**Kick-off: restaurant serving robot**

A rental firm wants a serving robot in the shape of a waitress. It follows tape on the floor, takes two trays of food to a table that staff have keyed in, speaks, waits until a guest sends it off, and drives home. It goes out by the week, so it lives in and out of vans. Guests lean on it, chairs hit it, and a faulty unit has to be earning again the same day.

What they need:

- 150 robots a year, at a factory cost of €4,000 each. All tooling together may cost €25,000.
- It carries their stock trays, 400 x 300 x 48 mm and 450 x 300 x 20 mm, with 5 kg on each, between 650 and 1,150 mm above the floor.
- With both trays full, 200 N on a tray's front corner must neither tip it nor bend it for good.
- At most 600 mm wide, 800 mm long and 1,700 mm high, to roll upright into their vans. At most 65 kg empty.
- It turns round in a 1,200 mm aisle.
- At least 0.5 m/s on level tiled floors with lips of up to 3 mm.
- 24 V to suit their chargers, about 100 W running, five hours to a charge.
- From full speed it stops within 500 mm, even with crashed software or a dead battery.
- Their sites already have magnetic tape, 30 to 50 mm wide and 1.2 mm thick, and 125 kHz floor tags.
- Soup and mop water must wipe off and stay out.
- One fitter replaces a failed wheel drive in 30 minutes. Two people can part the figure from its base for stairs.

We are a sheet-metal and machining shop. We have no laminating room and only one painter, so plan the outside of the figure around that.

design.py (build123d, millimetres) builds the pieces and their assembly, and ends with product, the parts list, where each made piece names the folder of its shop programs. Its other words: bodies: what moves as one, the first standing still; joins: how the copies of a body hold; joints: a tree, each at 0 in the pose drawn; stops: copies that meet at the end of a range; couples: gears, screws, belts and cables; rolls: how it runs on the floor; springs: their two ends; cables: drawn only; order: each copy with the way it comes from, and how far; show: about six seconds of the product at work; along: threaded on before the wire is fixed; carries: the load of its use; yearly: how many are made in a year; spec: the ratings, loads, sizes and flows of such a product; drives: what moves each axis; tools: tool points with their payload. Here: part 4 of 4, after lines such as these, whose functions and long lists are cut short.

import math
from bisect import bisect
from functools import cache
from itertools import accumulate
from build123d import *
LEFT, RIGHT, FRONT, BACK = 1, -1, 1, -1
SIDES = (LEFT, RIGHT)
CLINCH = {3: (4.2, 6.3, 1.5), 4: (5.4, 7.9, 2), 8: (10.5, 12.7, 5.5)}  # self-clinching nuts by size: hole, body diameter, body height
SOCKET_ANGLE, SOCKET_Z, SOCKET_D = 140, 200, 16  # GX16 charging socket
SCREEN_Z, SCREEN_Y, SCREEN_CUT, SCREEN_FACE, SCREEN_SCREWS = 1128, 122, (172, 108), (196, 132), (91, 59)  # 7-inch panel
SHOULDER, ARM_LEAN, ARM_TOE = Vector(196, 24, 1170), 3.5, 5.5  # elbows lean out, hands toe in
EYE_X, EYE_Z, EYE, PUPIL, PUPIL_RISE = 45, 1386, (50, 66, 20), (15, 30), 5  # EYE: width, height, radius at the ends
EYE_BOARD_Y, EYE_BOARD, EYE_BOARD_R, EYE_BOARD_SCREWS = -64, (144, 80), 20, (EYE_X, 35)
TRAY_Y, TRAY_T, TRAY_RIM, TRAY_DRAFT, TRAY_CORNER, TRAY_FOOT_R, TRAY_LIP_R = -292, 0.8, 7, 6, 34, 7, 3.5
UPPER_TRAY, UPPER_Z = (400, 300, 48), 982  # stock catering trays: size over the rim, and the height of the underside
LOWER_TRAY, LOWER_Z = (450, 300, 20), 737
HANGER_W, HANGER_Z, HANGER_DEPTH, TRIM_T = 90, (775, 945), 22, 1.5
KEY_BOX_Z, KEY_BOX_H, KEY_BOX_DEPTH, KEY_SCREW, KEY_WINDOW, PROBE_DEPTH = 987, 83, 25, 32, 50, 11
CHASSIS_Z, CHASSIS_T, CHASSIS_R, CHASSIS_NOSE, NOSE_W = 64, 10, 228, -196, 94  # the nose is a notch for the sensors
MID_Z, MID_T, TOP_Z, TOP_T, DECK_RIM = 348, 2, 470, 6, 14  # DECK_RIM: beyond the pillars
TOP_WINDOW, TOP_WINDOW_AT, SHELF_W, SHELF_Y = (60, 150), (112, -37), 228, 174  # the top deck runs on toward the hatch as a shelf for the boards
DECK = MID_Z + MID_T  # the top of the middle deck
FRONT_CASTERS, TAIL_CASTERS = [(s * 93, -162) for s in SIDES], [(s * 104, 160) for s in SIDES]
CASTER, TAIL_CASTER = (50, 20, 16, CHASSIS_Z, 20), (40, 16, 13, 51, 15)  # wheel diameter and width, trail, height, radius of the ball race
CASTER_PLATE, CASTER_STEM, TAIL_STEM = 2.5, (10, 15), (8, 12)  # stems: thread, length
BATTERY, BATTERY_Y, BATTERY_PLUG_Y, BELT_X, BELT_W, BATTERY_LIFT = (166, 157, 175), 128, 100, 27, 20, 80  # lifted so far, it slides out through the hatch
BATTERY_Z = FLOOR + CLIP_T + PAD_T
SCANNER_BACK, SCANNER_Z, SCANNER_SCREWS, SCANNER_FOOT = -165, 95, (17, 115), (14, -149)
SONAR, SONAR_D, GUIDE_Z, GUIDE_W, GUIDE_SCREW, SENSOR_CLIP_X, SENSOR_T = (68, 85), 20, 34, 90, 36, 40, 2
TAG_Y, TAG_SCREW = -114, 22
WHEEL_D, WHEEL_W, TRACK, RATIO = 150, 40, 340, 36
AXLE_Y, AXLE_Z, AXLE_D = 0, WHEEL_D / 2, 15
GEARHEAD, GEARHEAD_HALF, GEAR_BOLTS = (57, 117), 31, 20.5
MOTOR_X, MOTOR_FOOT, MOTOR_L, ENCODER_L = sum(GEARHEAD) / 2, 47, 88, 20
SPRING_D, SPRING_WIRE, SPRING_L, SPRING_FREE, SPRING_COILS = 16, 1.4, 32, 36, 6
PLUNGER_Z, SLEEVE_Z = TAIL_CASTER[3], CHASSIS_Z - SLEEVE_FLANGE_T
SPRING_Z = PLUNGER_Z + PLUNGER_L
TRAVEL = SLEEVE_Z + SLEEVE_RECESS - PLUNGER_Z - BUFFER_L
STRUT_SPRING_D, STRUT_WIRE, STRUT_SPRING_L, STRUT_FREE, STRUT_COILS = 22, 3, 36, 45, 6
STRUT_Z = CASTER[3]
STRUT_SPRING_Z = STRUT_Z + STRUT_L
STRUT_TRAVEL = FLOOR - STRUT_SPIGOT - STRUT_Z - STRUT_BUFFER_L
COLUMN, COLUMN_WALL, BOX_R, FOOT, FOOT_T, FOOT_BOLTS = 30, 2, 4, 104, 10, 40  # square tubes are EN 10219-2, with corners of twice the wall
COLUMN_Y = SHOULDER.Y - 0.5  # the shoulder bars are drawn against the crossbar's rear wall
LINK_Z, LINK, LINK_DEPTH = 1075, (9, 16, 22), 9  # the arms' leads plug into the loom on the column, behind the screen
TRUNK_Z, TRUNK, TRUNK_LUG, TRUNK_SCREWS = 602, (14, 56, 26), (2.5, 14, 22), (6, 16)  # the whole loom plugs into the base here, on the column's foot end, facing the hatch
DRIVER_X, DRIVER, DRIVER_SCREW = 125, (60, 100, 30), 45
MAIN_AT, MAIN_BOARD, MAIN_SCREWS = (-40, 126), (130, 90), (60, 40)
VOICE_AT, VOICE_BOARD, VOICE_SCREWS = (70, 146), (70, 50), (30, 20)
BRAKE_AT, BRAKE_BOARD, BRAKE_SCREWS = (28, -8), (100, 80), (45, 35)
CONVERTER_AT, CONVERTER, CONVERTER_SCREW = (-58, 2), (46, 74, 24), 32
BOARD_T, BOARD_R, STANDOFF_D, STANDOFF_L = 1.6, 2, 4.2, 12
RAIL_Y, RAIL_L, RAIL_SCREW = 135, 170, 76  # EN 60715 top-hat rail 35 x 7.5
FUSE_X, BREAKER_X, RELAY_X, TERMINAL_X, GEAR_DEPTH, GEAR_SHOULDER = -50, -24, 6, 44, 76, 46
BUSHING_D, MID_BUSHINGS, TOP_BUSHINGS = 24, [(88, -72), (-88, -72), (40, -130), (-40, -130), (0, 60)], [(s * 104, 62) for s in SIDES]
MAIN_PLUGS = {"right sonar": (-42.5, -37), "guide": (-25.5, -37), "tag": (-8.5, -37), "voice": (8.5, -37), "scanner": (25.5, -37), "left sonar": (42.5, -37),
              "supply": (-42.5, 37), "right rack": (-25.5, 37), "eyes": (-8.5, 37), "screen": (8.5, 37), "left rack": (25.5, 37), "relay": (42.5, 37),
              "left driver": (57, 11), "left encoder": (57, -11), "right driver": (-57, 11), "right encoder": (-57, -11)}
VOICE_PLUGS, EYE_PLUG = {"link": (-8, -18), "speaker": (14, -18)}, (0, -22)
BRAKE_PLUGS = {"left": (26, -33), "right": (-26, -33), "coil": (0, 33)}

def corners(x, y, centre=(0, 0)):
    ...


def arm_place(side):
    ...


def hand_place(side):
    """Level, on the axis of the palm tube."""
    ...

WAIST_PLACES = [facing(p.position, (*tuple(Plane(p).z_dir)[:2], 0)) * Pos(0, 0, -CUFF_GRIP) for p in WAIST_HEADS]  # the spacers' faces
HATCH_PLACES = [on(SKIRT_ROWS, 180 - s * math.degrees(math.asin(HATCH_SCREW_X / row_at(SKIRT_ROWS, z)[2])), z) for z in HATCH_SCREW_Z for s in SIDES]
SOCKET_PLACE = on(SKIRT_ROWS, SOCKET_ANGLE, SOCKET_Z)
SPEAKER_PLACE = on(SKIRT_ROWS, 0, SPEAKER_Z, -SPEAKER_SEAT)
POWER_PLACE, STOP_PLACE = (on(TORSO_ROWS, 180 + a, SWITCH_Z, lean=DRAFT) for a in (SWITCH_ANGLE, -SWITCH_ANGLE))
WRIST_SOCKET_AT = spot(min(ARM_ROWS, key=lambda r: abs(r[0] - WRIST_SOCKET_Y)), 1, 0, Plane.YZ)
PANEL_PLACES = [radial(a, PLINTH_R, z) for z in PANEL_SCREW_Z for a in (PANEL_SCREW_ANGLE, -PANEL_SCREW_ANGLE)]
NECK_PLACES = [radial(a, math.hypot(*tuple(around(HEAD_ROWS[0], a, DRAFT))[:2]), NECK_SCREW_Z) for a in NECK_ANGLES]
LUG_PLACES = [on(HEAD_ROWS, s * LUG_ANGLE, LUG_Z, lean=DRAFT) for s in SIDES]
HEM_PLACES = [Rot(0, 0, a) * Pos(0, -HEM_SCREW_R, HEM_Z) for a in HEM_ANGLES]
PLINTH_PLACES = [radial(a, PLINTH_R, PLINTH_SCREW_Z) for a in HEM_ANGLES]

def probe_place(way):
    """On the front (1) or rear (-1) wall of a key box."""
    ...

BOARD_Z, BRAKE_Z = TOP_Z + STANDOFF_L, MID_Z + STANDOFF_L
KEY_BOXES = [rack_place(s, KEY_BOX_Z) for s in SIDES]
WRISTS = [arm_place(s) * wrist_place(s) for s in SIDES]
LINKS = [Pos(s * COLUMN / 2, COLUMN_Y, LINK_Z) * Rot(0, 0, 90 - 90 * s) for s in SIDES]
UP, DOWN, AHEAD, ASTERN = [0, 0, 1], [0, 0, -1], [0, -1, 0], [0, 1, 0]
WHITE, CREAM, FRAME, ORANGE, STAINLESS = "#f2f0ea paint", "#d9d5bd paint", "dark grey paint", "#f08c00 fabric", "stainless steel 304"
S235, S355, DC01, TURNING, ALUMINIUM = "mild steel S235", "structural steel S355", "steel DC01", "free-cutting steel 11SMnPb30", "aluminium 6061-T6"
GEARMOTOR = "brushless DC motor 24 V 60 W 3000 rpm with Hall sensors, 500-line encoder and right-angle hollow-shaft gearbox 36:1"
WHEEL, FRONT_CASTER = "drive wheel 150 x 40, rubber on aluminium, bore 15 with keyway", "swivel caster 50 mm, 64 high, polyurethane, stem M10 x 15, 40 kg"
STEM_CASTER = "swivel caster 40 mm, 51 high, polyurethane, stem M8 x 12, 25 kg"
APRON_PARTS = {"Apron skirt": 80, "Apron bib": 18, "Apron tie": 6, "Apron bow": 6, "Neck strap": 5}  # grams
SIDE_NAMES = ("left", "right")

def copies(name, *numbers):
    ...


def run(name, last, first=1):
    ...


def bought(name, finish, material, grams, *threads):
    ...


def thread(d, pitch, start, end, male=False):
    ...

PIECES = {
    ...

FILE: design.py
    "Wig": bought("synthetic bob wig on an elastic cap", "#f4480a fabric", "fabric", 140),
    "Gearhead": bought(GEARMOTOR, "aluminium", "aluminium A380", 750, *(thread(5, 0.8, (x, y, GEARHEAD[1]), (x, y, GEARHEAD[1] - 14)) for x, y in corners(GEAR_BOLTS, GEAR_BOLTS))),
    "Gearhead output": bought(GEARMOTOR, "steel", "case-hardening steel 16MnCr5", 290),
    "Motor stator": bought(GEARMOTOR, "black paint", "electrical steel M400-50A", 720),
    "Motor rotor": bought(GEARMOTOR, "steel", "steel C45", 300),
    "Encoder": bought(GEARMOTOR, "black plastic", "PBT-GF30", 35),
    "Wheel hub": bought(WHEEL, "aluminium", "aluminium A380", 390),
    "Tyre": bought(WHEEL, "black rubber", "rubber NR", 270),
    "Caster stem": bought(FRONT_CASTER, "zinc steel", DC01, 42, thread(10, 1.5, (0, 0, STRUT_Z), (0, 0, STRUT_Z + CASTER_STEM[1]), True)),
    "Caster fork": bought(FRONT_CASTER, "zinc steel", DC01, 90),
    "Caster wheel": bought(FRONT_CASTER, "dark grey plastic", "PA6", 45),
    "Tail stem": bought(STEM_CASTER, "zinc steel", DC01, 22, thread(8, 1.25, (0, 0, PLUNGER_Z), (0, 0, PLUNGER_Z + TAIL_STEM[1]), True)),
    "Tail fork": bought(STEM_CASTER, "zinc steel", DC01, 50),
    "Tail wheel": bought(STEM_CASTER, "dark grey plastic", "PA6", 23),
    "Bearing outer ring": {"bought": "BEARING 6002"},
    "Bearing inner ring": {"bought": "BEARING 6002"},
    "Waist washer": bought("wide washer DIN 9021 M6", "zinc steel", S235, 2.8),
    "Shell washer": bought("wide washer DIN 9021 M5", "zinc steel", S235, 1.5),
    "Foot nut": bought("self-clinching nut M8 for a 10.5 mm hole", "zinc steel", "bolt steel 23MnB4", 3.6, thread(8, 1.25, (0, 0, CLINCH[8][2]), (0, 0, -0.9))),
    "Stop pin": bought("spring pin ISO 8752 5 x 40", "blackened steel", "spring steel", 3.5),
    "Axle clip": bought("retaining ring DIN 471 15 x 1", "blackened steel", "spring steel", 0.7),
    "Buffer": bought("rubber washer 17.7 x 28 x 4", "black rubber", "rubber NR", 1.7),
    "Front buffer": bought("rubber washer 23.7 x 38 x 2", "black rubber", "rubber NR", 1.6),
    "Key": bought("parallel key DIN 6885 A 5 x 5 x 25", "steel", "steel C45", 5),
    "End washer": bought("washer DIN 440 M6", "zinc steel", S235, 5),
    "Battery": bought("LiFePO4 battery pack 24 V 25 Ah, 166 x 157 x 175, with protection board and thermistor, XT60 socket", "#2a5db0 plastic", "ABS", 6250),
    "Battery strap": bought("hook-and-loop cinch strap 20 x 900", "black fabric", "fabric", 13.5),
    "Scanner": bought("laser obstacle scanner 12 V 2.5 W, 3 m, two zones", "#15101c plastic", "PC", 160,
                      *(thread(3, 0.5, (s * SCANNER_SCREWS[0], SCANNER_BACK, SCANNER_SCREWS[1]), (s * SCANNER_SCREWS[0], SCANNER_BACK - 6, SCANNER_SCREWS[1])) for s in SIDES)),
    "Ultrasonic sensor": bought("ultrasonic sensor 5 V 0.1 W, 40 kHz, M8 stem", "#b9aeb0 plastic", "ABS", 15, thread(8, 1.25, (0, 0, 0), (0, 0, -10), True)),
    "Guide sensor": bought("magnetic guide sensor 12 V 0.6 W, 8 points", "#14123c plastic", "ABS", 70),
    "Tag reader": bought("RFID floor tag reader 12 V 1 W, 125 kHz", "black plastic", "ABS", 130,
                         *(thread(4, 0.7, (s * TAG_SCREW, 0, 0), (s * TAG_SCREW, 0, -8)) for s in SIDES)),
    "Motor driver": bought("brushless motor driver 24 V 8 A peak, with a separate logic supply, PWM, direction and inhibit inputs and a dynamic brake; coasts when unpowered",
                           "black paint", ALUMINIUM, 210),
    "Converter": bought("DC-DC converter 24 V to 12 V 3 A", "aluminium", "aluminium A380", 120),
    "Rail": bought("top-hat rail EN 60715 35 x 7.5, 170 long", "zinc steel", "galvanised steel DX51D", 58),
    "Fuse": bought("rail fuse holder with fuse 10 x 38, 15 A, clip-on", "light grey plastic", "PA6 V0", 60),
    "Breaker": bought("DC circuit breaker 24 V 16 A, clip-on", "white plastic", "PA6 V0", 110),
    "Relay": bought("power relay 30 A, coil 12 V 1.2 W, on a clip-on rail socket", "dark grey plastic", "PA6 V0", 110),
    "Terminal block": bought("fused distribution terminal block 32 A, ten ways, with blade fuses 3 A and 5 A and a keyed plug for the charging lead, clip-on", "#3b6fb5 plastic", "PA6 V0", 90),
    "Cable bushing": bought("nylon snap bushing for a 24 mm hole in 2 mm sheet", "black plastic", "PA6", 1),
    "Top bushing": bought("nylon snap bushing for a 24 mm hole in 6 mm plate", "black plastic", "PA6", 1.5),
    "Box bushing": bought("nylon snap bushing for an 8.4 mm hole in 1.5 mm sheet", "black plastic", "PA6", 0.3),
    "Loom tie": bought("nylon cable tie 4.8 x 200", "black plastic", "PA6", 1),
    "Loom socket": bought("keyed, latching 4-pole wire socket 3 A on a self-adhesive base", "black plastic", "PA6", 2),
    "Arm plug": bought("keyed, latching 4-pole wire plug 3 A", "white plastic", "PA6", 1),
    "Trunk socket": bought("keyed, latching 24-pole wire socket 6 A, 4.2 mm pitch, with a mounting lug", "black plastic", "PA6 V0", 14),
    "Trunk plug": bought("keyed, latching 24-pole wire plug 6 A, 4.2 mm pitch", "white plastic", "PA6 V0", 11),
    "Wrist socket": bought("sealed panel connector M8, 4 poles, 30 V 3 A, with a 1 m lead", "chrome", "brass C360", 5, thread(8, 1, (0, 0, 0), (0, 0, -9), True),
                           thread(8, 1, (0, 0, 2), (0, 0, 8.5), True)),
    "Wrist nut": bought("panel nut M8 x 1", "chrome", "brass C360", 1, thread(8, 1, (0, 0, 0), (0, 0, 2.5))),
    "Rack plug": bought("sealed angled cable connector M8, 4 poles, 30 V 3 A, with a 0.2 m lead", "black plastic", "TPU", 6, thread(8, 1, (0, 0, 2.5), (0, 0, 9))),
    "Speaker": bought("loudspeaker 4 inch, 8 ohm 5 W", "black paint", DC01, 260),
    "Speaker membrane": bought("self-adhesive waterproof loudspeaker membrane, 94 across, 0.3 thick", "black plastic", "TPU", 2.5),
    "Charging socket": bought("GX16 charging socket 29 V 5 A, 3 pins", "chrome", "zinc", 14, thread(SOCKET_D, 1, (0, 0, 0), (0, 0, -14), True)),
    "Socket nut": bought("panel nut M16 x 1", "chrome", "brass C360", 3, thread(SOCKET_D, 1, (0, 0, 0), (0, 0, 3))),
    "Hatch insert": bought("knurled flanged press-in insert M4 for plastics", "brass", "brass C360", 1.4, thread(4, 0.7, (0, 0, -0.05), (0, 0, -8))),
    "Touch screen": bought("7-inch serial touch screen 12 V 4 W", "#10142c plastic", "ABS", 480),
    "Power switch": bought("latching lit push switch 22 mm, 24 V 5 A", "stainless steel 304", STAINLESS, 35, thread(22, 1, (0, 0, 0), (0, 0, -18), True)),
    "Stop button": bought("emergency stop button 22 mm, latching, normally closed, 24 V 3 A", "red plastic", "PA6", 45, thread(22, 1, (0, 0, 0), (0, 0, -18), True)),
    "Switch nut": bought("panel nut M22 x 1", "chrome", "brass C360", 5, thread(22, 1, (0, 0, 0), (0, 0, 3))),
    "Touch key": bought("capacitive touch key 5 V 0.1 W, 84 x 82", "black plastic", "PC", 70),
    "Infrared probe": bought("infrared obstacle probe 5 V 0.1 W, M8 stem", "#0c1020 plastic", "PC", 6, thread(8, 1.25, (0, 0, 0), (0, 0, -14), True)),
    # Screws that go into metal in the base and the arms have a locking patch; the guide sensor's screws and nuts and the skids' studs are A2 stainless.
    **{name: {"bought": size} for size, names in {
        "ISO4762 M3x25": ["Guide screw"], "ISO4762 M4x35": ["Key screw"], "ISO4762 M5x16": ["Caster screw"], "ISO4762 M5x25": ["Housing screw"],
        "ISO4762 M6x20": ["Shoulder screw"], "ISO4762 M6x40": ["Ring screw"], "ISO4762 M8x16": ["Mount screw"], "ISO4762 M8x20": ["Pillar screw"],
        "ISO4762 M8x25": ["Foot screw"], "ISO7380 M3x5": ["Panel screw"], "ISO7380 M4x6": ["Sensor plate screw", "Rail screw"],
        "ISO7380 M4x8": ["Guard screw", "Clip screw", "Deck screw", "Plinth screw"], "ISO7380 M4x10": ["Hatch screw"], "ISO7380 M4x12": ["Sleeve screw"],
        "ISO7380 M4x16": ["Tag screw"], "ISO7380 M5x12": ["Neck screw"], "ISO7380 M5x16": ["Back screw"], "ISO7380 M6x12": ["Waist screw"],
        "ISO7380 M6x16": ["Axle screw", "Plunger screw"], "ISO7380 M6x40": ["Palm screw"], "ISO2338 6x14": ["Mount dowel"], "FOOT 20x3": ["Battery pad"],
        "ISO7045 M3x6": ["Scanner screw", "Board screw", "Trunk screw"], "CLINCH M3": ["Panel nut"], "CLINCH M4": ["Deck nut", "Clip nut", "Hem nut"],
        "TAPPING 2.9x9.5": ["Eye board screw", "Head screw"], "TAPPING 2.9x13": ["Screen screw"], "TAPPING 3.5x9.5": ["Speaker screw"],
        "TAPPING 4.2x13": ["Hem screw"], "ISO4035 M8": ["Sensor nut", "Probe nut"], "ROD M6x18": ["Waist stud"], "ROD M8x30": ["Pillar stud", "Skid stud"],
        "ISO10511 M3": ["Guide nut"], "ISO10511 M4": ["Key nut"], "STANDOFF M3x12": ["Standoff"], "ISO7089 M5": ["Caster washer"], "ISO7089 M6": ["Ring washer"],
        "ISO7089 M8": ["Mount washer"]}.items() for name in names},
}

BODIES, JOINTS, COUPLES, STOPS, SPRINGS, DRIVES, JOINS = {"frame": ["Chassis-1"]}, [], [], [], [], [], []
ARM_STRIPS = ("Upper arm strip", "Crook strip", "Elbow strip")
for n, s, side, (x, y) in zip((1, 2), SIDES, SIDE_NAMES, TAIL_CASTERS):
    pair, tail, wheel, motor = (2 * n - 1, 2 * n), f"{side} tail spring", f"{side} wheel", f"{side} rotor"
    BODIES[tail] = [*(f"{p}-{n}" for p in ("Plunger", "Tail stem", "Buffer", "Plunger screw")), f"End washer-{n + 2}"]
    BODIES[wheel] = [f"{p}-{n}" for p in ("Axle", "Axle clip", "Bearing spacer", "Gearhead output", "Wheel hub", "Tyre", "End washer", "Axle screw")]
    BODIES[wheel] += copies("Bearing inner ring", *pair) + copies("Key", *pair)
    BODIES[motor] = [f"Motor rotor-{n}"]
    JOINTS += [{"name": tail, "type": "slide", "on": "frame", "moves": tail, "at": [x, y, SPRING_Z], "axis": UP, "range": [0, TRAVEL]},
               {"name": wheel, "type": "hinge", "on": "frame", "moves": wheel, "at": [s * TRACK / 2, AXLE_Y, AXLE_Z], "axis": [1, 0, 0]},
               {"name": motor, "type": "hinge", "on": "frame", "moves": motor, "at": [s * MOTOR_X, AXLE_Y, AXLE_Z + MOTOR_FOOT], "axis": UP}]
    COUPLES.append({"follows": motor, "drive": wheel, "ratio": s * RATIO, "between": [f"Motor rotor-{n}", f"Gearhead output-{n}"], "unit": True})
    STOPS += [{"joint": tail, "at": end, "between": [copy, f"Plunger sleeve-{n}"]} for end, copy in ((0, f"End washer-{n + 2}"), (TRAVEL, f"Buffer-{n}"))]
    SPRINGS.append({"copy": f"Spring-{n}", "from": ["frame", [x, y, SPRING_Z + SPRING_L]], "to": [tail, [x, y, SPRING_Z]]})
    # 0.19 N m x 36 x 0.75 = 5.1 N m; 3,000 rpm / 36 = 500 degrees a second = 0.65 m/s
    DRIVES.append({"joint": wheel, "by": [f"Motor stator-{n}", f"Motor rotor-{n}"], "rated": 5, "peak": 10, "speed": 500, "brake": False})
    outer, inner, collar, hand, strip = (f"{side.title()} {p}-1" for p in ("arm outer", "arm inner", "shoulder", "hand", "torso strip"))
    JOINS += [[f"{a}-{n}", f"{b}-{n}", "weld"] for a, b in (("Arm tube", "Shoulder bar"), ("Palm tube", "Arm tube"))]
    JOINS += [[f"Column cheek-{n}", tube, "weld"] for tube in ("Column-1", "Crossbar-1")]
    JOINS += [[f"{a}-{k}", f"{b}-{n}", "press"] for k in pair for a, b in (("Mount dowel", "Drive mount"), ("Bearing outer ring", "Bearing housing"), ("Bearing inner ring", "Axle"))]
    JOINS += [[f"{a}-{n}", f"{b}-{n}", "press"] for a, b in (("Buffer", "Plunger"), ("Clip nut", "Angle clip"))]
    JOINS += [[f"{a}-{n}", f"{b}-{n}", "snap"] for a, b in (("Axle clip", "Axle"), ("Box bushing", "Key box"), ("Arm plug", "Loom socket"))]
    JOINS += [[piece, half, "glue"] for piece in (hand, *(f"{p}-{n}" for p in ARM_STRIPS)) for half in (outer, inner)]
    JOINS += [[piece, f"{shell} {half}-1", "glue"] for piece, shell in ((f"Skirt strip-{n}", "Skirt"), (strip, "Torso")) for half in ("front", "back")]
    JOINS += [[f"Palm spacer-{k}", hand, "glue"] for k in pair]
    JOINS += [[piece, f"{side.title()} eye-1", "glue"] for piece in (f"{side.title()} pupil-1", "Visor-1")]
    JOINS.append(["Back pad-1", f"Column cheek-{n}", "weld"])
    JOINS += [[outer, inner, "glue"], [collar, inner, "glue"], [collar, f"Shoulder bar-{n}", "glue"], [hand, f"Palm tube-{n}", "glue"],
              [f"{side.title()} eye-1", "Face shell-1", "glue"], [f"{side.title()} head lug-1", "Face shell-1", "glue"], [f"Loom socket-{n}", "Column-1", "glue"],
              [f"Hanger-{n}", "Cradle-1", "weld"], [f"Palm pad-{n}", "Upper frame-1", "weld"], [f"Loom tie-{n}", "Column-1", "tie"], [f"Battery strap-{n}", "Battery-1", "tie"]]

for n, side, (x, y) in zip((1, 2), SIDE_NAMES, FRONT_CASTERS):
    strut = f"{side} front spring"
    BODIES[strut] = [*(f"{p}-{n}" for p in ("Front plunger", "Caster stem", "Front buffer")), f"Plunger screw-{n + 2}", f"End washer-{n + 4}"]
    JOINTS.append({"name": strut, "type": "slide", "on": "frame", "moves": strut, "at": [x, y, STRUT_SPRING_Z], "axis": UP, "range": [0, STRUT_TRAVEL]})
    STOPS += [{"joint": strut, "at": end, "between": [copy, f"Front sleeve-{n}"]} for end, copy in ((0, f"End washer-{n + 4}"), (STRUT_TRAVEL, f"Front buffer-{n}"))]
    SPRINGS.append({"copy": f"Front spring-{n}", "from": ["frame", [x, y, STRUT_SPRING_Z + STRUT_SPRING_L]], "to": [strut, [x, y, STRUT_SPRING_Z]]})
    JOINS.append([f"Front buffer-{n}", f"Front plunger-{n}", "press"])
# Each caster: its place, its size, the body that carries it, its fork and its wheel.
CASTERS = [*((place, CASTER, f"{side} front spring", f"Caster fork-{n}", f"Caster wheel-{n}") for n, place, side in zip((1, 2), FRONT_CASTERS, SIDE_NAMES)),
           *((place, TAIL_CASTER, f"{side} tail spring", f"Tail fork-{n}", f"Tail wheel-{n}") for n, place, side in zip((1, 2), TAIL_CASTERS, SIDE_NAMES))]
for n, ((x, y), size, carrier, fork, wheel) in enumerate(CASTERS, 1):
    BODIES[f"caster {n} swivel"], BODIES[f"caster {n} wheel"] = [fork], [wheel]
    JOINTS += [{"name": f"caster {n} swivel", "type": "hinge", "on": carrier, "moves": f"caster {n} swivel", "at": [x, y, size[3] - 6], "axis": UP},
               {"name": f"caster {n} wheel", "type": "hinge", "on": f"caster {n} swivel", "moves": f"caster {n} wheel", "at": [x, y + size[2], size[0] / 2], "axis": [1, 0, 0]}]
# Steel is MIG-welded and the stainless rack TIG-welded; ABS is solvent-welded to ABS, the speaker's membrane is self-adhesive, and all else that is glued is bonded with methacrylate.
JOINS += [[f"{a}-1", f"{b}-1", how] for how, pairs in {
    "weld": [("Plinth", "Skirt ring"), ("Column", "Column foot"), ("Waist spider", "Column"), ("Crossbar", "Column"), ("Neck tube", "Crossbar"),
             ("Neck flange", "Neck tube"), ("Upper frame", "Cradle")],
    "glue": [("Skirt front", "Skirt back"), ("Torso front", "Torso back"), ("Speaker ring", "Skirt front"), ("Speaker membrane", "Skirt front"), ("Screen bezel", "Torso back"), ("Visor", "Face shell"),
             ("Torso bracket", "Torso back")],
    "snap": [("Trunk plug", "Trunk socket"), *((unit, "Rail") for unit in ("Fuse", "Breaker", "Relay", "Terminal block"))],
    "rests": [("Upper tray", "Upper frame"), ("Lower tray", "Cradle"), ("Liner", "Lower tray"), ("Wig", "Face shell"), ("Wig", "Head back")],
    "press": [("Stop pin", "Column")],
    "tie": [("Apron tie", "Torso back")]}.items() for a, b in pairs]
JOINS += [[f"Hem block-{k}", "Skirt front-1", "glue"] for k in (1, 2, 5, 6)] + [[f"Hem block-{k}", "Skirt back-1", "glue"] for k in (2, 3, 4, 5)]
JOINS += [[c, "Top deck-1", "press"] for c in run("Standoff", 8) + run("Foot nut", 4)] + [[f"Hem nut-{k}", f"Hem clip-{k}", "press"] for k in range(1, 7)]
JOINS += [[c, "Middle deck-1", "press"] for c in run("Standoff", 12, 9) + run("Deck nut", 8)] + [[c, "Plinth-1", "press"] for c in run("Panel nut", 4)]
JOINS += [[c, "Middle deck-1", "snap"] for c in run("Cable bushing", 5)] + [[c, "Top deck-1", "snap"] for c in run("Top bushing", 2)]
JOINS += [[c, "Skirt back-1", "press"] for c in run("Hatch insert", 8)] + [[c, "Battery holder-1", "glue"] for c in run("Battery pad", 4)]


# Order of assembly
def put(what, way=None, travel=30):
    return {"put": [what] if isinstance(what, str) else what, **({"from": [round(v, 6) for v in way], "travel": travel} if way else {})}


def each(name, places, travel=30, way=1, first=1):
    """One step a copy, each along the z of its own place."""
    return [put(f"{name}-{n}", Plane(p).z_dir * way, travel) for n, p in enumerate(places, first)]


def group(name, *steps):
    return {"group": name, "steps": list(steps)}


def drive_steps(n, s):
    out, inward, a, b, side = [s, 0, 0], [-s, 0, 0], 2 * n - 1, 2 * n, SIDE_NAMES[n - 1]
    return [group(f"{side} hub", put(f"Bearing housing-{n}"), put([f"Bearing outer ring-{b}", f"Bearing inner ring-{b}"], out, 15), put(f"Bearing spacer-{n}", inward),
                  put([f"Bearing outer ring-{a}", f"Bearing inner ring-{a}"], inward, 15), put(f"Axle-{n}", out, 100), put(f"Axle clip-{n}", inward, 70),
                  put(copies("Key", a, b), UP, 10)),
            group(f"{side} drive", put(f"Drive mount-{n}"), put(copies("Mount dowel", a, b), UP, 10), put(f"@{side} hub", out, 75),
                  put([f"{p}-{n}" for p in ("Gearhead", "Gearhead output", "Motor stator", "Motor rotor", "Encoder")], inward, 70),
                  put(run("Housing screw", 4 * n, 4 * n - 3), out), put([f"Wheel hub-{n}", f"Tyre-{n}"], out, 40),
                  put(f"End washer-{n}", out), put(f"Axle screw-{n}", out)),
            put(f"@{side} drive", DOWN, 190), put(copies("Mount washer", a, b), DOWN, 20), put(copies("Mount screw", a, b), DOWN, 20)]


def tail_steps(n):
    return [group(f"tail {n}", put(f"Plunger-{n}"), put(f"Buffer-{n}", DOWN, 10), put(f"Spring-{n}", UP, 45), put(f"Plunger sleeve-{n}", UP, 65), put(f"End washer-{n + 2}", UP),
                  put(f"Plunger screw-{n}", UP)),
            put(f"@tail {n}", DOWN, 70), put(run("Sleeve screw", 3 * n, 3 * n - 2), DOWN), put([f"Tail {p}-{n}" for p in ("stem", "fork", "wheel")], DOWN)]


def strut_steps(n):
    """The end screw draws the spring up to its fitted length."""
    return [group(f"strut {n}", put(f"Front plunger-{n}"), put(f"Front buffer-{n}", DOWN, 10), put(f"Front spring-{n}", UP, 50), put(f"Front sleeve-{n}", UP, 70),
                  put(f"End washer-{n + 4}", UP), put(f"Plunger screw-{n + 2}", UP)),
            put(f"@strut {n}", UP), *(put(run(name, 3 * n, 3 * n - 2), UP) for name in ("Caster washer", "Caster screw")),
            put([f"Caster {p}-{n}" for p in ("stem", "fork", "wheel")], DOWN)]


def hem_steps(n, place):
    """The blocks are bonded in with their clips held in a jig of the plinth's size."""
    inward = Plane(place).y_dir
    return [group(f"hem {n}", put(f"Hem clip-{n}"), put(f"Hem nut-{n}", inward), put(f"Hem block-{n}", UP), put(f"Hem screw-{n}", DOWN)), put(f"@hem {n}", inward, 40)]


def arm_steps(n, s):
    """The arm's lead is laid along its tube before the outer half closes it; its plug goes through the shoulder and into the torso ahead of the bar."""
    side, out, ahead, wrist = SIDE_NAMES[n - 1].title(), Plane(arm_place(s)).x_dir * s, -Plane(hand_place(s)).y_dir, Plane(WRISTS[n - 1]).z_dir
    return [group(f"{side} inner half", put(f"{side} arm inner-1"), *(put(f"{p}-{n}", out) for p in ARM_STRIPS)),
            group(f"{side} outer half", put(f"{side} arm outer-1"), put(f"Wrist socket-{n}", wrist, 15), put(f"Wrist nut-{n}", -wrist, 10)),
            group(f"{side} arm", put(f"Arm tube-{n}"), put(f"Shoulder bar-{n}", Plane(arm_place(s)).z_dir), put(f"Palm tube-{n}", ahead, 45), put(f"{side} hand-1", ahead, 115),
                  put(copies("Palm spacer", 2 * n - 1, 2 * n), UP, 35), {"put": [f"@{side} inner half"], "path": [[round(v, 2) for v in -27 * out], [-s * 170, 0, 0]]},
                  put(f"@{side} outer half", out, 60), put(f"{side} shoulder-1", [-s, 0, 0], 170)),
            put(f"@{side} arm", [s, 0, 0], 160), put(f"Arm plug-{n}", UP, 12)]


def key_box_steps(n):
    place = KEY_BOXES[n - 1]
    return [group(f"key box {n}", put(f"Key box-{n}"), put(f"Infrared probe-{n}", AHEAD), put(f"Probe nut-{n}", ASTERN, 16), put(f"Box bushing-{n}", ASTERN)),
            put(copies("Key spacer", 2 * n - 1, 2 * n), Plane(place).z_dir), put(f"@key box {n}", Plane(place).z_dir),
            put(f"Touch key-{n}", Plane(place).z_dir), put(copies("Key screw", 2 * n - 1, 2 * n), Plane(place).z_dir, 40),
            put(copies("Key nut", 2 * n - 1, 2 * n), -Plane(place).z_dir, 8)]


ORDER = [
    put("Chassis-1"),
    *strut_steps(1), *strut_steps(2), *tail_steps(1), *tail_steps(2), put(run("Skid stud", 4), DOWN), put(run("Skid", 4), DOWN),
    put("Tag reader-1", DOWN), put(run("Tag screw", 2), UP),
    put(run("Angle clip", 2), UP), put(run("Clip nut", 2), ASTERN, 10), put("Scanner bracket-1", UP), put("Battery holder-1", UP), put(run("Clip screw", 8), UP),
    put(run("Battery pad", 4), UP),
    group("sensors", put("Sensor plate-1"), put(run("Ultrasonic sensor", 2), AHEAD), put(run("Sensor nut", 2), ASTERN), put("Guide sensor-1", AHEAD), put(run("Guide screw", 2), AHEAD),
          put(run("Guide nut", 2), ASTERN)),
    put("@sensors", AHEAD), put(run("Sensor plate screw", 2), AHEAD), put("Scanner-1", AHEAD, 60), put(run("Scanner screw", 2), ASTERN, 12),
    put(run("Lower pillar", 4), UP), put(run("Pillar screw", 4), DOWN), put(run("Ring spacer", 4), UP),
    group("plinth", put("Skirt ring-1"), put("Plinth-1", DOWN), *each("Panel nut", PANEL_PLACES, 10, -1)), put("@plinth", UP, 260),
    put(run("Ring washer", 4), UP), put(run("Ring screw", 4), UP, 40),
    put("Sensor panel-1", AHEAD), *each("Panel screw", PANEL_PLACES, 12), put(run("Wheel guard", 2), UP), put(run("Guard screw", 4), UP),
    group("middle deck", put("Middle deck-1"), put(run("Standoff", 12, 9) + run("Deck nut", 8), DOWN, 14), put(run("Cable bushing", 5), UP),
          put("Brake board-1", UP), put(run("Board screw", 12, 9), UP), put([*run("Motor driver", 2), "Converter-1", "Rail-1"], UP),
          put(run("Deck screw", 6) + run("Rail screw", 2), UP),
          put(["Fuse-1", "Breaker-1", "Relay-1", "Terminal block-1"], UP)),
    put(run("Pillar stud", 4), UP), put("@middle deck", UP), put(run("Upper pillar", 4), UP), *drive_steps(1, LEFT), *drive_steps(2, RIGHT),
    group("top deck", put("Top deck-1"), put(run("Standoff", 8) + run("Foot nut", 4), DOWN, 14), put(run("Top bushing", 2), UP),
          put(["Main board-1", "Voice board-1"], UP), put(run("Board screw", 8), UP)),
    put("@top deck", UP), put(run("Pillar screw", 8, 5), UP),
    group("column", put("Column-1"), put("Column foot-1", DOWN), put("Stop pin-1", [1, 0, 0], 40), put("Waist spider-1", UP, 300), put("Crossbar-1", UP), put("Neck tube-1", UP),
          put("Neck flange-1", UP), *(put(f"Column cheek-{n}", [s, 0, 0], 110) for n, s in enumerate(SIDES, 1)), put("Back pad-1", ASTERN)),
    put("@column", UP), put(run("Foot screw", 4), UP), put("Trunk socket-1", ASTERN), put(run("Trunk screw", 2), ASTERN), {"put": run("Loom tie", 2), "in_place": "tied"},
    *(put(f"Loom socket-{n}", [s, 0, 0]) for n, s in enumerate(SIDES, 1)),
    group("skirt", put("Skirt front-1"), put("Speaker membrane-1", -Plane(SPEAKER_PLACE).z_dir), put("Speaker ring-1", -Plane(SPEAKER_PLACE).z_dir), put("Speaker-1", -Plane(SPEAKER_PLACE).z_dir),
          put(run("Speaker screw", 4), -Plane(SPEAKER_PLACE).z_dir), put(run("Skirt strip", 2), ASTERN), put("Skirt back-1", ASTERN),
          *each("Hatch insert", HATCH_PLACES, way=-1), *each("Charging socket", [SOCKET_PLACE]), *each("Socket nut", [SOCKET_PLACE], way=-1),
          *(step for n, p in enumerate(HEM_PLACES, 1) for step in hem_steps(n, p))),
    put("@skirt", UP, 1170), *each("Plinth screw", PLINTH_PLACES, 12), *each("Waist stud", WAIST_PLACES), *each("Waist spacer", WAIST_PLACES),
    {"put": ["Trunk plug-1"], "path": [[0, 0, -12], [0, 200, 0]]},
    {"put": ["Battery-1"], "path": [[0, 0, BATTERY_LIFT], [0, 240, 0]]}, {"put": run("Battery strap", 2), "in_place": "tied"}, put("Hatch-1", ASTERN), *each("Hatch screw", HATCH_PLACES),
    group("torso", put("Torso back-1"), put("Torso bracket-1", AHEAD), put("Screen bezel-1", ASTERN), *each("Power switch", [POWER_PLACE], 45), *each("Stop button", [STOP_PLACE], 55),
          *each("Switch nut", [POWER_PLACE, STOP_PLACE], 50, -1), put(["Left torso strip-1", "Right torso strip-1"], AHEAD), put("Torso front-1", AHEAD)),
    put("@torso", UP, 410), *each("Waist washer", WAIST_PLACES), *each("Waist screw", WAIST_PLACES), put(run("Shell washer", 5, 4), ASTERN, 70), put(run("Back screw", 2), ASTERN, 70),
    *arm_steps(1, LEFT), *arm_steps(2, RIGHT), put(run("Shoulder screw", 6), ASTERN, 100),
    put("Touch screen-1", ASTERN, 40), put(run("Screen screw", 4), ASTERN),
    group("face", put("Face shell-1"), put("Visor-1", AHEAD, 100), put(["Left eye-1", "Right eye-1"], ASTERN, 110), put(["Left pupil-1", "Right pupil-1"], AHEAD),
          put("Eye board-1", ASTERN, 80), put(run("Eye board screw", 4), ASTERN), put(["Left head lug-1", "Right head lug-1"], ASTERN)),
    put("@face", AHEAD, 70), put("Head back-1", ASTERN, 70), *each("Head screw", LUG_PLACES), *each("Shell washer", NECK_PLACES), *each("Neck screw", NECK_PLACES),
    {"put": [f"{part}-1" for part in APRON_PARTS], "in_place": "tied"}, {"put": ["Scarf-1"], "in_place": "tied"}, put("Wig-1", UP, 260),
    group("rack", put("Upper frame-1"), put(run("Palm pad", 2), DOWN), put("Cradle-1", AHEAD, 310), *each("Hanger", KEY_BOXES), *key_box_steps(1), *key_box_steps(2)),
    {"put": ["@rack"], "path": [[0, 0, 5], [0, -300, 0]]}, put(run("Palm screw", 4), DOWN, 45), *each("Rack plug", WRISTS, 10),
    {"put": ["Lower tray-1"], "path": [[0, 0, 14], [0, -320, 0]]}, {"put": ["Liner-1"], "path": [[0, 0, 25], [0, -300, 0]]}, put("Upper tray-1", UP, 60),
]


# Cables
def cable(d, finish, *points):
    """Straight runs between points, with bends of three diameters' radius or more."""
    points, through = [Vector(p) for p in points], []
    ways = [(b - a).normalized() for a, b in zip(points, points[1:])]
    for p, before, after in zip(points[1:], ways, ways[1:]):
        back = 3.3 * d * math.tan(math.radians(before.get_angle(after)) / 2)
        through += [(p - before * back, before), (p + after * back, after)]
    through = [(points[0], ways[0]), *through, (points[-1], ways[-1])]
    return {"d": d, "finish": finish, "through": [["frame", [round(v, 1) for v in p], [round(v, 3) for v in w]] for p, w in through]}


def twin(*points):
    """A red and a black wire, side by side."""
    return [cable(1.8, finish, *(Vector(p) + (s * 1.25, 0, 0) for p in points)) for s, finish in zip(SIDES, (BLACK, RED))]


def plug(name, z, board=MAIN_AT, plugs=MAIN_PLUGS, level=BOARD_Z):
    """Down from a height into a socket of a board."""
    x, y = board[0] + plugs[name][0], board[1] + plugs[name][1]
    return (x, y, z), (x, y, level + BOARD_T + 1)


def through_deck(n, dx, dy, z0, z1, bushings=MID_BUSHINGS):
    return (bushings[n][0] + dx, bushings[n][1] + dy, z0), (bushings[n][0] + dx, bushings[n][1] + dy, z1)


def down(x, y, z, top):
    """From a height down into a terminal on top of a unit."""
    return (x, y, z), (x, y, DECK + top)


def riser(n, hour, z0, z1):
    """Up through a bushing of the top deck, at an hour of the clock as seen from above; 0 is its middle."""
    reach = 7.5 * bool(hour)
    return through_deck(n, reach * math.sin(hour * math.pi / 6), reach * math.cos(hour * math.pi / 6), z0, z1, TOP_BUSHINGS)


def to_trunk(x, z):
    """Up from a height into the loom's plug."""
    return (x, TRUNK_Y, z), (x, TRUNK_Y, TRUNK_Z - TRUNK[2] - 9)


def up_column(start, x, way, top):
    """From the loom's socket, tied along the column's front (-1) or rear (1), and round the waist spider."""
    near, far = COLUMN_Y + way * (COLUMN / 2 + 2.8), COLUMN_Y + way * 33
    wide = x if way < 0 else x + math.copysign(13, x)
    round_about = [(start, near - 2, TRUNK_Z + 65)] * (way < 0)
    return [(start, TRUNK_Y, TRUNK_Z), (start, TRUNK_Y, TRUNK_Z + 30), *round_about, (x, near, TRUNK_Z + 105), (x, near, 800), (wide, far, 845), (wide, far, top)]


def from_battery(x):
    return (x, BATTERY_PLUG_Y, BATTERY_TOP), (x, BATTERY_PLUG_Y, BATTERY_TOP + 25), *through_deck(4, x, 0, MID_Z - 25, GEAR_Z)


def behind(place, *depths):
    return [(place * Pos(0, 0, -d)).position for d in depths]


RED, BLACK, GREY, BLUE = "red rubber", "black rubber", "grey rubber", "blue rubber"
GEAR_FRONT, GEAR_REAR, GEAR_Z, BATTERY_TOP = RAIL_Y - GEAR_DEPTH / 2, RAIL_Y + GEAR_DEPTH / 2, DECK + 30, BATTERY_Z + BATTERY[2] + 6
SENSOR_FACE, TRUNK_Y = CHASSIS_NOSE - SENSOR_T, COLUMN_Y + COLUMN / 2 + 9

# Supply rails
#   24 V battery: LiFePO4 pack, 25 Ah -> 15 A fuse -> 16 A breaker -> terminal block, in 2.5 mm2 wire.
#   Charging: GX16 socket, 3 A -> the terminal block's 5 A fuse -> battery. The charger's plug ties the third pin to minus, which inhibits both drivers.
#   24 V drives: breaker -> relay contact -> terminal block -> two motor drivers, 3.3 A rated and 6.6 A peak each, in 2 x 1.5 mm2 with inhibit and logic cores.
#   24 V logic: the terminal block's 3 A fuse -> power switch -> converter and the drivers' logic, 0.8 A.
#   12 V: converter, 3 A -> main board J1 -> screen, scanner, guide sensor, tag reader, voice board, eye board, relay coils; 1.2 A in all.
#   5 V: the main board's step-down module, 1 A -> controller, encoders, ultrasonic sensors, touch keys, infrared probes.
# Stop circuit: 12 V from the main board -> stop button, normally closed -> the coils of the relay and of the brake board's two relays -> transistor on the main board.
#   A watchdog chip beside the transistor switches it off 0.1 s after the program's last pulse.
#   The button, the controller, the power switch, a blown fuse or a flat battery drops all three. The relay cuts both drives, and the brake relays' normally closed
#   contacts put 10 ohms a phase across each motor, with no firmware and no supply: loaded, it stops from 0.65 m/s in 0.27 m, near the tyres' limit.
#   Switched off, it is wheeled at 0.2 m/s with 40 N. As on others of its kind there is no holding brake: the floor must be flat.
# Each motor: phase and Hall cable to its driver, and three cores from the driver's phase terminals to the brake board; encoder cable and driver cable to the main board.
# Each sensor and the voice board has one cable to its own keyed socket. Screen, eyes, rack boxes, stop button and power switch are reached through the 24-pole
#   trunk connector on the column. From there each rack box has three leads that plug together: the loom's, to the socket behind the screen; the arm's,
#   sealed in it, to the connector on the forearm; and the box's own, to the touch key and on to the infrared probe.
# On the main board no lead fits a socket with other supply pins: the inlet is JST VH, 12 V units take 4-pole XH, 5 V units PH, and eyes, relays and drivers XH of 2, 3 and 5 poles.
CABLES = [
    cable(3.6, RED, *from_battery(-5), (FUSE_X, 70, GEAR_Z), (FUSE_X, GEAR_FRONT, GEAR_Z)),
    cable(3.6, BLACK, *from_battery(5), (TERMINAL_X + 12, 70, GEAR_Z), (TERMINAL_X + 12, GEAR_FRONT, GEAR_Z)),
    cable(3.6, RED, (FUSE_X, GEAR_REAR, GEAR_Z), (FUSE_X, GEAR_REAR + 15, GEAR_Z), (BREAKER_X, GEAR_REAR + 15, GEAR_Z), (BREAKER_X, GEAR_REAR, GEAR_Z)),
    cable(3.6, RED, (BREAKER_X, GEAR_FRONT, GEAR_Z), (BREAKER_X, GEAR_FRONT - 15, GEAR_Z), (RELAY_X, GEAR_FRONT - 15, GEAR_Z), (RELAY_X, GEAR_FRONT, GEAR_Z)),
    cable(3.6, RED, (BREAKER_X, GEAR_FRONT, GEAR_Z - 12), (BREAKER_X, GEAR_FRONT - 15, GEAR_Z - 12), (TERMINAL_X - 12, GEAR_FRONT - 15, GEAR_Z - 12), (TERMINAL_X - 12, GEAR_FRONT, GEAR_Z - 12)),
    cable(3.6, RED, (RELAY_X, GEAR_REAR, GEAR_Z), (RELAY_X, GEAR_REAR + 15, GEAR_Z), (TERMINAL_X - 8, GEAR_REAR + 15, GEAR_Z), (TERMINAL_X - 8, GEAR_REAR, GEAR_Z)),
    cable(5, BLACK, *behind(SOCKET_PLACE, 14, 40), (143, 170, GEAR_Z), (TERMINAL_X + 10, 205, GEAR_Z), (TERMINAL_X + 10, GEAR_REAR, GEAR_Z)),
    cable(4, BLACK, *down(TERMINAL_X - 14, GEAR_FRONT + 8, DECK + 71, GEAR_SHOULDER)[::-1], *down(CONVERTER_AT[0], CONVERTER_AT[1] + 23, DECK + 71, CONVERTER[2])),
    cable(4, BLACK, *down(CONVERTER_AT[0], CONVERTER_AT[1] - 23, DECK + 104, CONVERTER[2])[::-1], *riser(1, 3, DECK + 104, BOARD_Z + 44), *plug("supply", BOARD_Z + 44)),
    cable(3.5, GREY, *down(RELAY_X + 8, GEAR_REAR - 8, DECK + 90, GEAR_SHOULDER)[::-1], (RELAY_X, SHELF_Y + 16, DECK + 105), (RELAY_X, SHELF_Y + 16, BOARD_Z + 26), *plug("relay", BOARD_Z + 26)),
    cable(3.5, GREY, *down(RELAY_X + 7, GEAR_FRONT + 8, DECK + 60, GEAR_SHOULDER)[::-1], *plug("coil", DECK + 60, BRAKE_AT, BRAKE_PLUGS, BRAKE_Z)),
    cable(3.5, GREY, *plug("voice", BOARD_Z + 42)[::-1], *plug("link", BOARD_Z + 42, VOICE_AT, VOICE_PLUGS)),
    *twin(*plug("speaker", BOARD_Z + 80, VOICE_AT, VOICE_PLUGS)[::-1], (70, -30, BOARD_Z + 80), *behind(SPEAKER_PLACE, 65, 38)),
    *twin(*plug("eyes", BOARD_Z + 58)[::-1], *to_trunk(-19, BOARD_Z + 58)),
    *twin(*up_column(-19, 0, -1, 1300), (0, -40, EYE_Z + EYE_PLUG[1]), (0, EYE_BOARD_Y + 1, EYE_Z + EYE_PLUG[1])),
    cable(4, GREY, *plug("screen", BOARD_Z + 58)[::-1], *to_trunk(0, BOARD_Z + 58)),
    cable(4, GREY, *up_column(0, 0, 1, 900), (0, 62, 1060), (0, 62, SCREEN_Z - 30), (0, SCREEN_Y - 30, SCREEN_Z - 30)),
    cable(4.5, BLACK, *down(TERMINAL_X + 6, GEAR_REAR - 8, DECK + 96, GEAR_SHOULDER)[::-1], *riser(0, 7.5, DECK + 96, BOARD_Z + 50), *to_trunk(6, BOARD_Z + 50)),
    cable(4.5, BLACK, *up_column(6, 6, 1, 930), (70, 30, 990), *behind(STOP_PLACE, 78, 48)),
    cable(4.5, BLACK, *down(TERMINAL_X - 14, GEAR_REAR - 8, DECK + 90, GEAR_SHOULDER)[::-1], *riser(1, 4.5, DECK + 90, BOARD_Z + 50), *to_trunk(-6, BOARD_Z + 50)),
    cable(4.5, BLACK, *up_column(-6, -6, 1, 930), (-70, 36, 990), *behind(POWER_PLACE, 68, 36)),
    cable(3.5, RED, *down(TERMINAL_X - 4, GEAR_REAR - 13, DECK + 66, GEAR_SHOULDER)[::-1], *down(RELAY_X, GEAR_REAR - 13, DECK + 66, GEAR_SHOULDER)),
    cable(4, BLACK, (-41, SENSOR_FACE - 9, GUIDE_Z + 8.5), (-41, SENSOR_FACE - 9, 170), *through_deck(3, 0, -5, MID_Z - 42, DECK + 54), *riser(1, 0, DECK + 54, BOARD_Z + 32),
          *plug("guide", BOARD_Z + 32)),
    cable(3.5, GREY, (0, TAG_Y, CHASSIS_Z), (0, TAG_Y, 150), *through_deck(3, 4, 3, MID_Z - 37, DECK + 48), *riser(1, 1.5, DECK + 48, BOARD_Z + 25), *plug("tag", BOARD_Z + 25)),
    cable(4, BLACK, (14, SCANNER_BACK - 12, SCANNER_Z + 40), (14, SCANNER_BACK - 12, 180), *through_deck(2, -3, -3, MID_Z - 37, DECK + 54), *riser(0, 0, DECK + 54, BOARD_Z + 32),
          *plug("scanner", BOARD_Z + 32)),
]
for n, s, side in zip((0, 1), SIDES, SIDE_NAMES):
    in_arm, in_box = lambda x, y, z: (arm_place(s) * Pos(s * x, y, z)).position, lambda x, z: (KEY_BOXES[n] * Pos(x, 0, z)).position
    link, wrist = lambda z: (LINKS[n] * Pos(LINK[0] / 2, 0, z)).position, lambda x, z: (WRISTS[n] * Pos(x, 0, z)).position
    CABLES += [
        cable(6, BLACK, *down(TERMINAL_X + 10 + 4 * s, GEAR_FRONT + 8, DECK + 80, GEAR_SHOULDER)[::-1], *down(s * (DRIVER_X - 14), 24, DECK + 80, DRIVER[2])),
        cable(5.5, BLUE, (s * 92, AXLE_Y - 28.5, 190), *through_deck(n, s * 4, 0, 190, DECK + 71), *down(s * (DRIVER_X + 18), -28, DECK + 71, DRIVER[2])),
        cable(4, BLUE, *down(s * (DRIVER_X + 6), -28, DECK + 46, DRIVER[2])[::-1], (s * 100, -45, DECK + 64), *plug(side, DECK + 64, BRAKE_AT, BRAKE_PLUGS, BRAKE_Z)),
        cable(3.5, GREY, (s * 83, AXLE_Y - 21.5, 222), *through_deck(n, -s * 5, 0, 222, DECK + 70), *riser(n, (10.5, 6)[n], DECK + 70, BOARD_Z + 38), *plug(f"{side} encoder", BOARD_Z + 38)),
        cable(3.5, GREY, *down(s * (DRIVER_X + 18), 24, DECK + 52, DRIVER[2])[::-1], *riser(n, 6 - 3 * s, DECK + 52, BOARD_Z + 50), *plug(f"{side} driver", BOARD_Z + 50)),
        cable(3, GREY, (s * SONAR[0], CHASSIS_NOSE + 8, SONAR[1]), (s * SONAR[0], -172, SONAR[1]), (s * SONAR[0], -172, 170), *through_deck(2 + n, s * 5, 3, MID_Z - 37, DECK + 40),
              *riser(n, 12, DECK + 40, BOARD_Z + 24), *plug(f"{side} sonar", BOARD_Z + 24)),
        cable(3.5, BLACK, *plug(f"{side} rack", BOARD_Z + 58)[::-1], *to_trunk(s * 25, BOARD_Z + 58)),
        cable(3.5, BLACK, *up_column(s * 25, s * 6, -1, 940), link(-105) - Vector(0, 33, 0), link(-40), link(0)),
        cable(3.5, BLACK, link(LINK[2] + 9), link(LINK[2] + 14), (s * 56, COLUMN_Y, SHOULDER.Z - 15.3), in_arm(-18, SHOULDER.Y, SHOULDER.Z - 14.2), in_arm(-18, SHOULDER.Y, 900),
              in_arm(-14, -40, 850), in_arm(-8, WRIST_SOCKET_AT.Y + 40, 890), in_arm(4, WRIST_SOCKET_AT.Y, 901), wrist(0, -22), wrist(0, -9)),
        cable(3.5, BLACK, wrist(20, 13.5), wrist(KEY_BOX_Z - WRIST_SOCKET_AT.Z, 13.5), *behind(KEY_BOXES[n] * probe_place(-1), -22, 19.5)),
        cable(2, GREY, in_box(-10, KEY_BOX_DEPTH - 12), in_box(-10, 5), in_box(12, 5), in_box(22, PROBE_DEPTH), in_box(HANGER_W / 2 - 14, PROBE_DEPTH)),
    ]

product = {
    "name": "Restaurant serving robot",
    "yearly": 150,
    "pieces": PIECES,
    "bodies": BODIES,
    "joins": JOINS,
    "joints": JOINTS,
    "stops": STOPS,
    "couples": COUPLES,
    "springs": SPRINGS,
    "drives": DRIVES,
    "rolls": {"along": AHEAD, "wheels": [["left wheel", "Tyre-1"], ["right wheel", "Tyre-2"], *([f"caster {n} wheel", caster[-1]] for n, caster in enumerate(CASTERS, 1))]},
    "tools": [{"on": "Upper tray-1", "at": [0, TRAY_Y, UPPER_Z + TRAY_T], "payload_kg": 5}, {"on": "Lower tray-1", "at": [0, TRAY_Y, LOWER_Z + TRAY_T], "payload_kg": 5}],
    "carries": [{"on": ["Upper tray-1", "Lower tray-1"], "newtons": 100}],
    "cables": CABLES,
    "order": ORDER,
    "show": [{"light": True, "seconds": 0.6}, {"move": {"roll": 1000}, "seconds": 2.4}, {"move": {"roll": 1000}, "seconds": 0.8},
             {"move": {"roll": 920, **{f"caster {n} swivel": 180 for n in range(1, 5)}}, "seconds": 0.6}, {"move": {"roll": 0}, "seconds": 2.2}],
    "spec": {"size": [709, 528, 1500], "grams": 57000, "volts": 24, "watts": 100, "run_hours": 5},
}
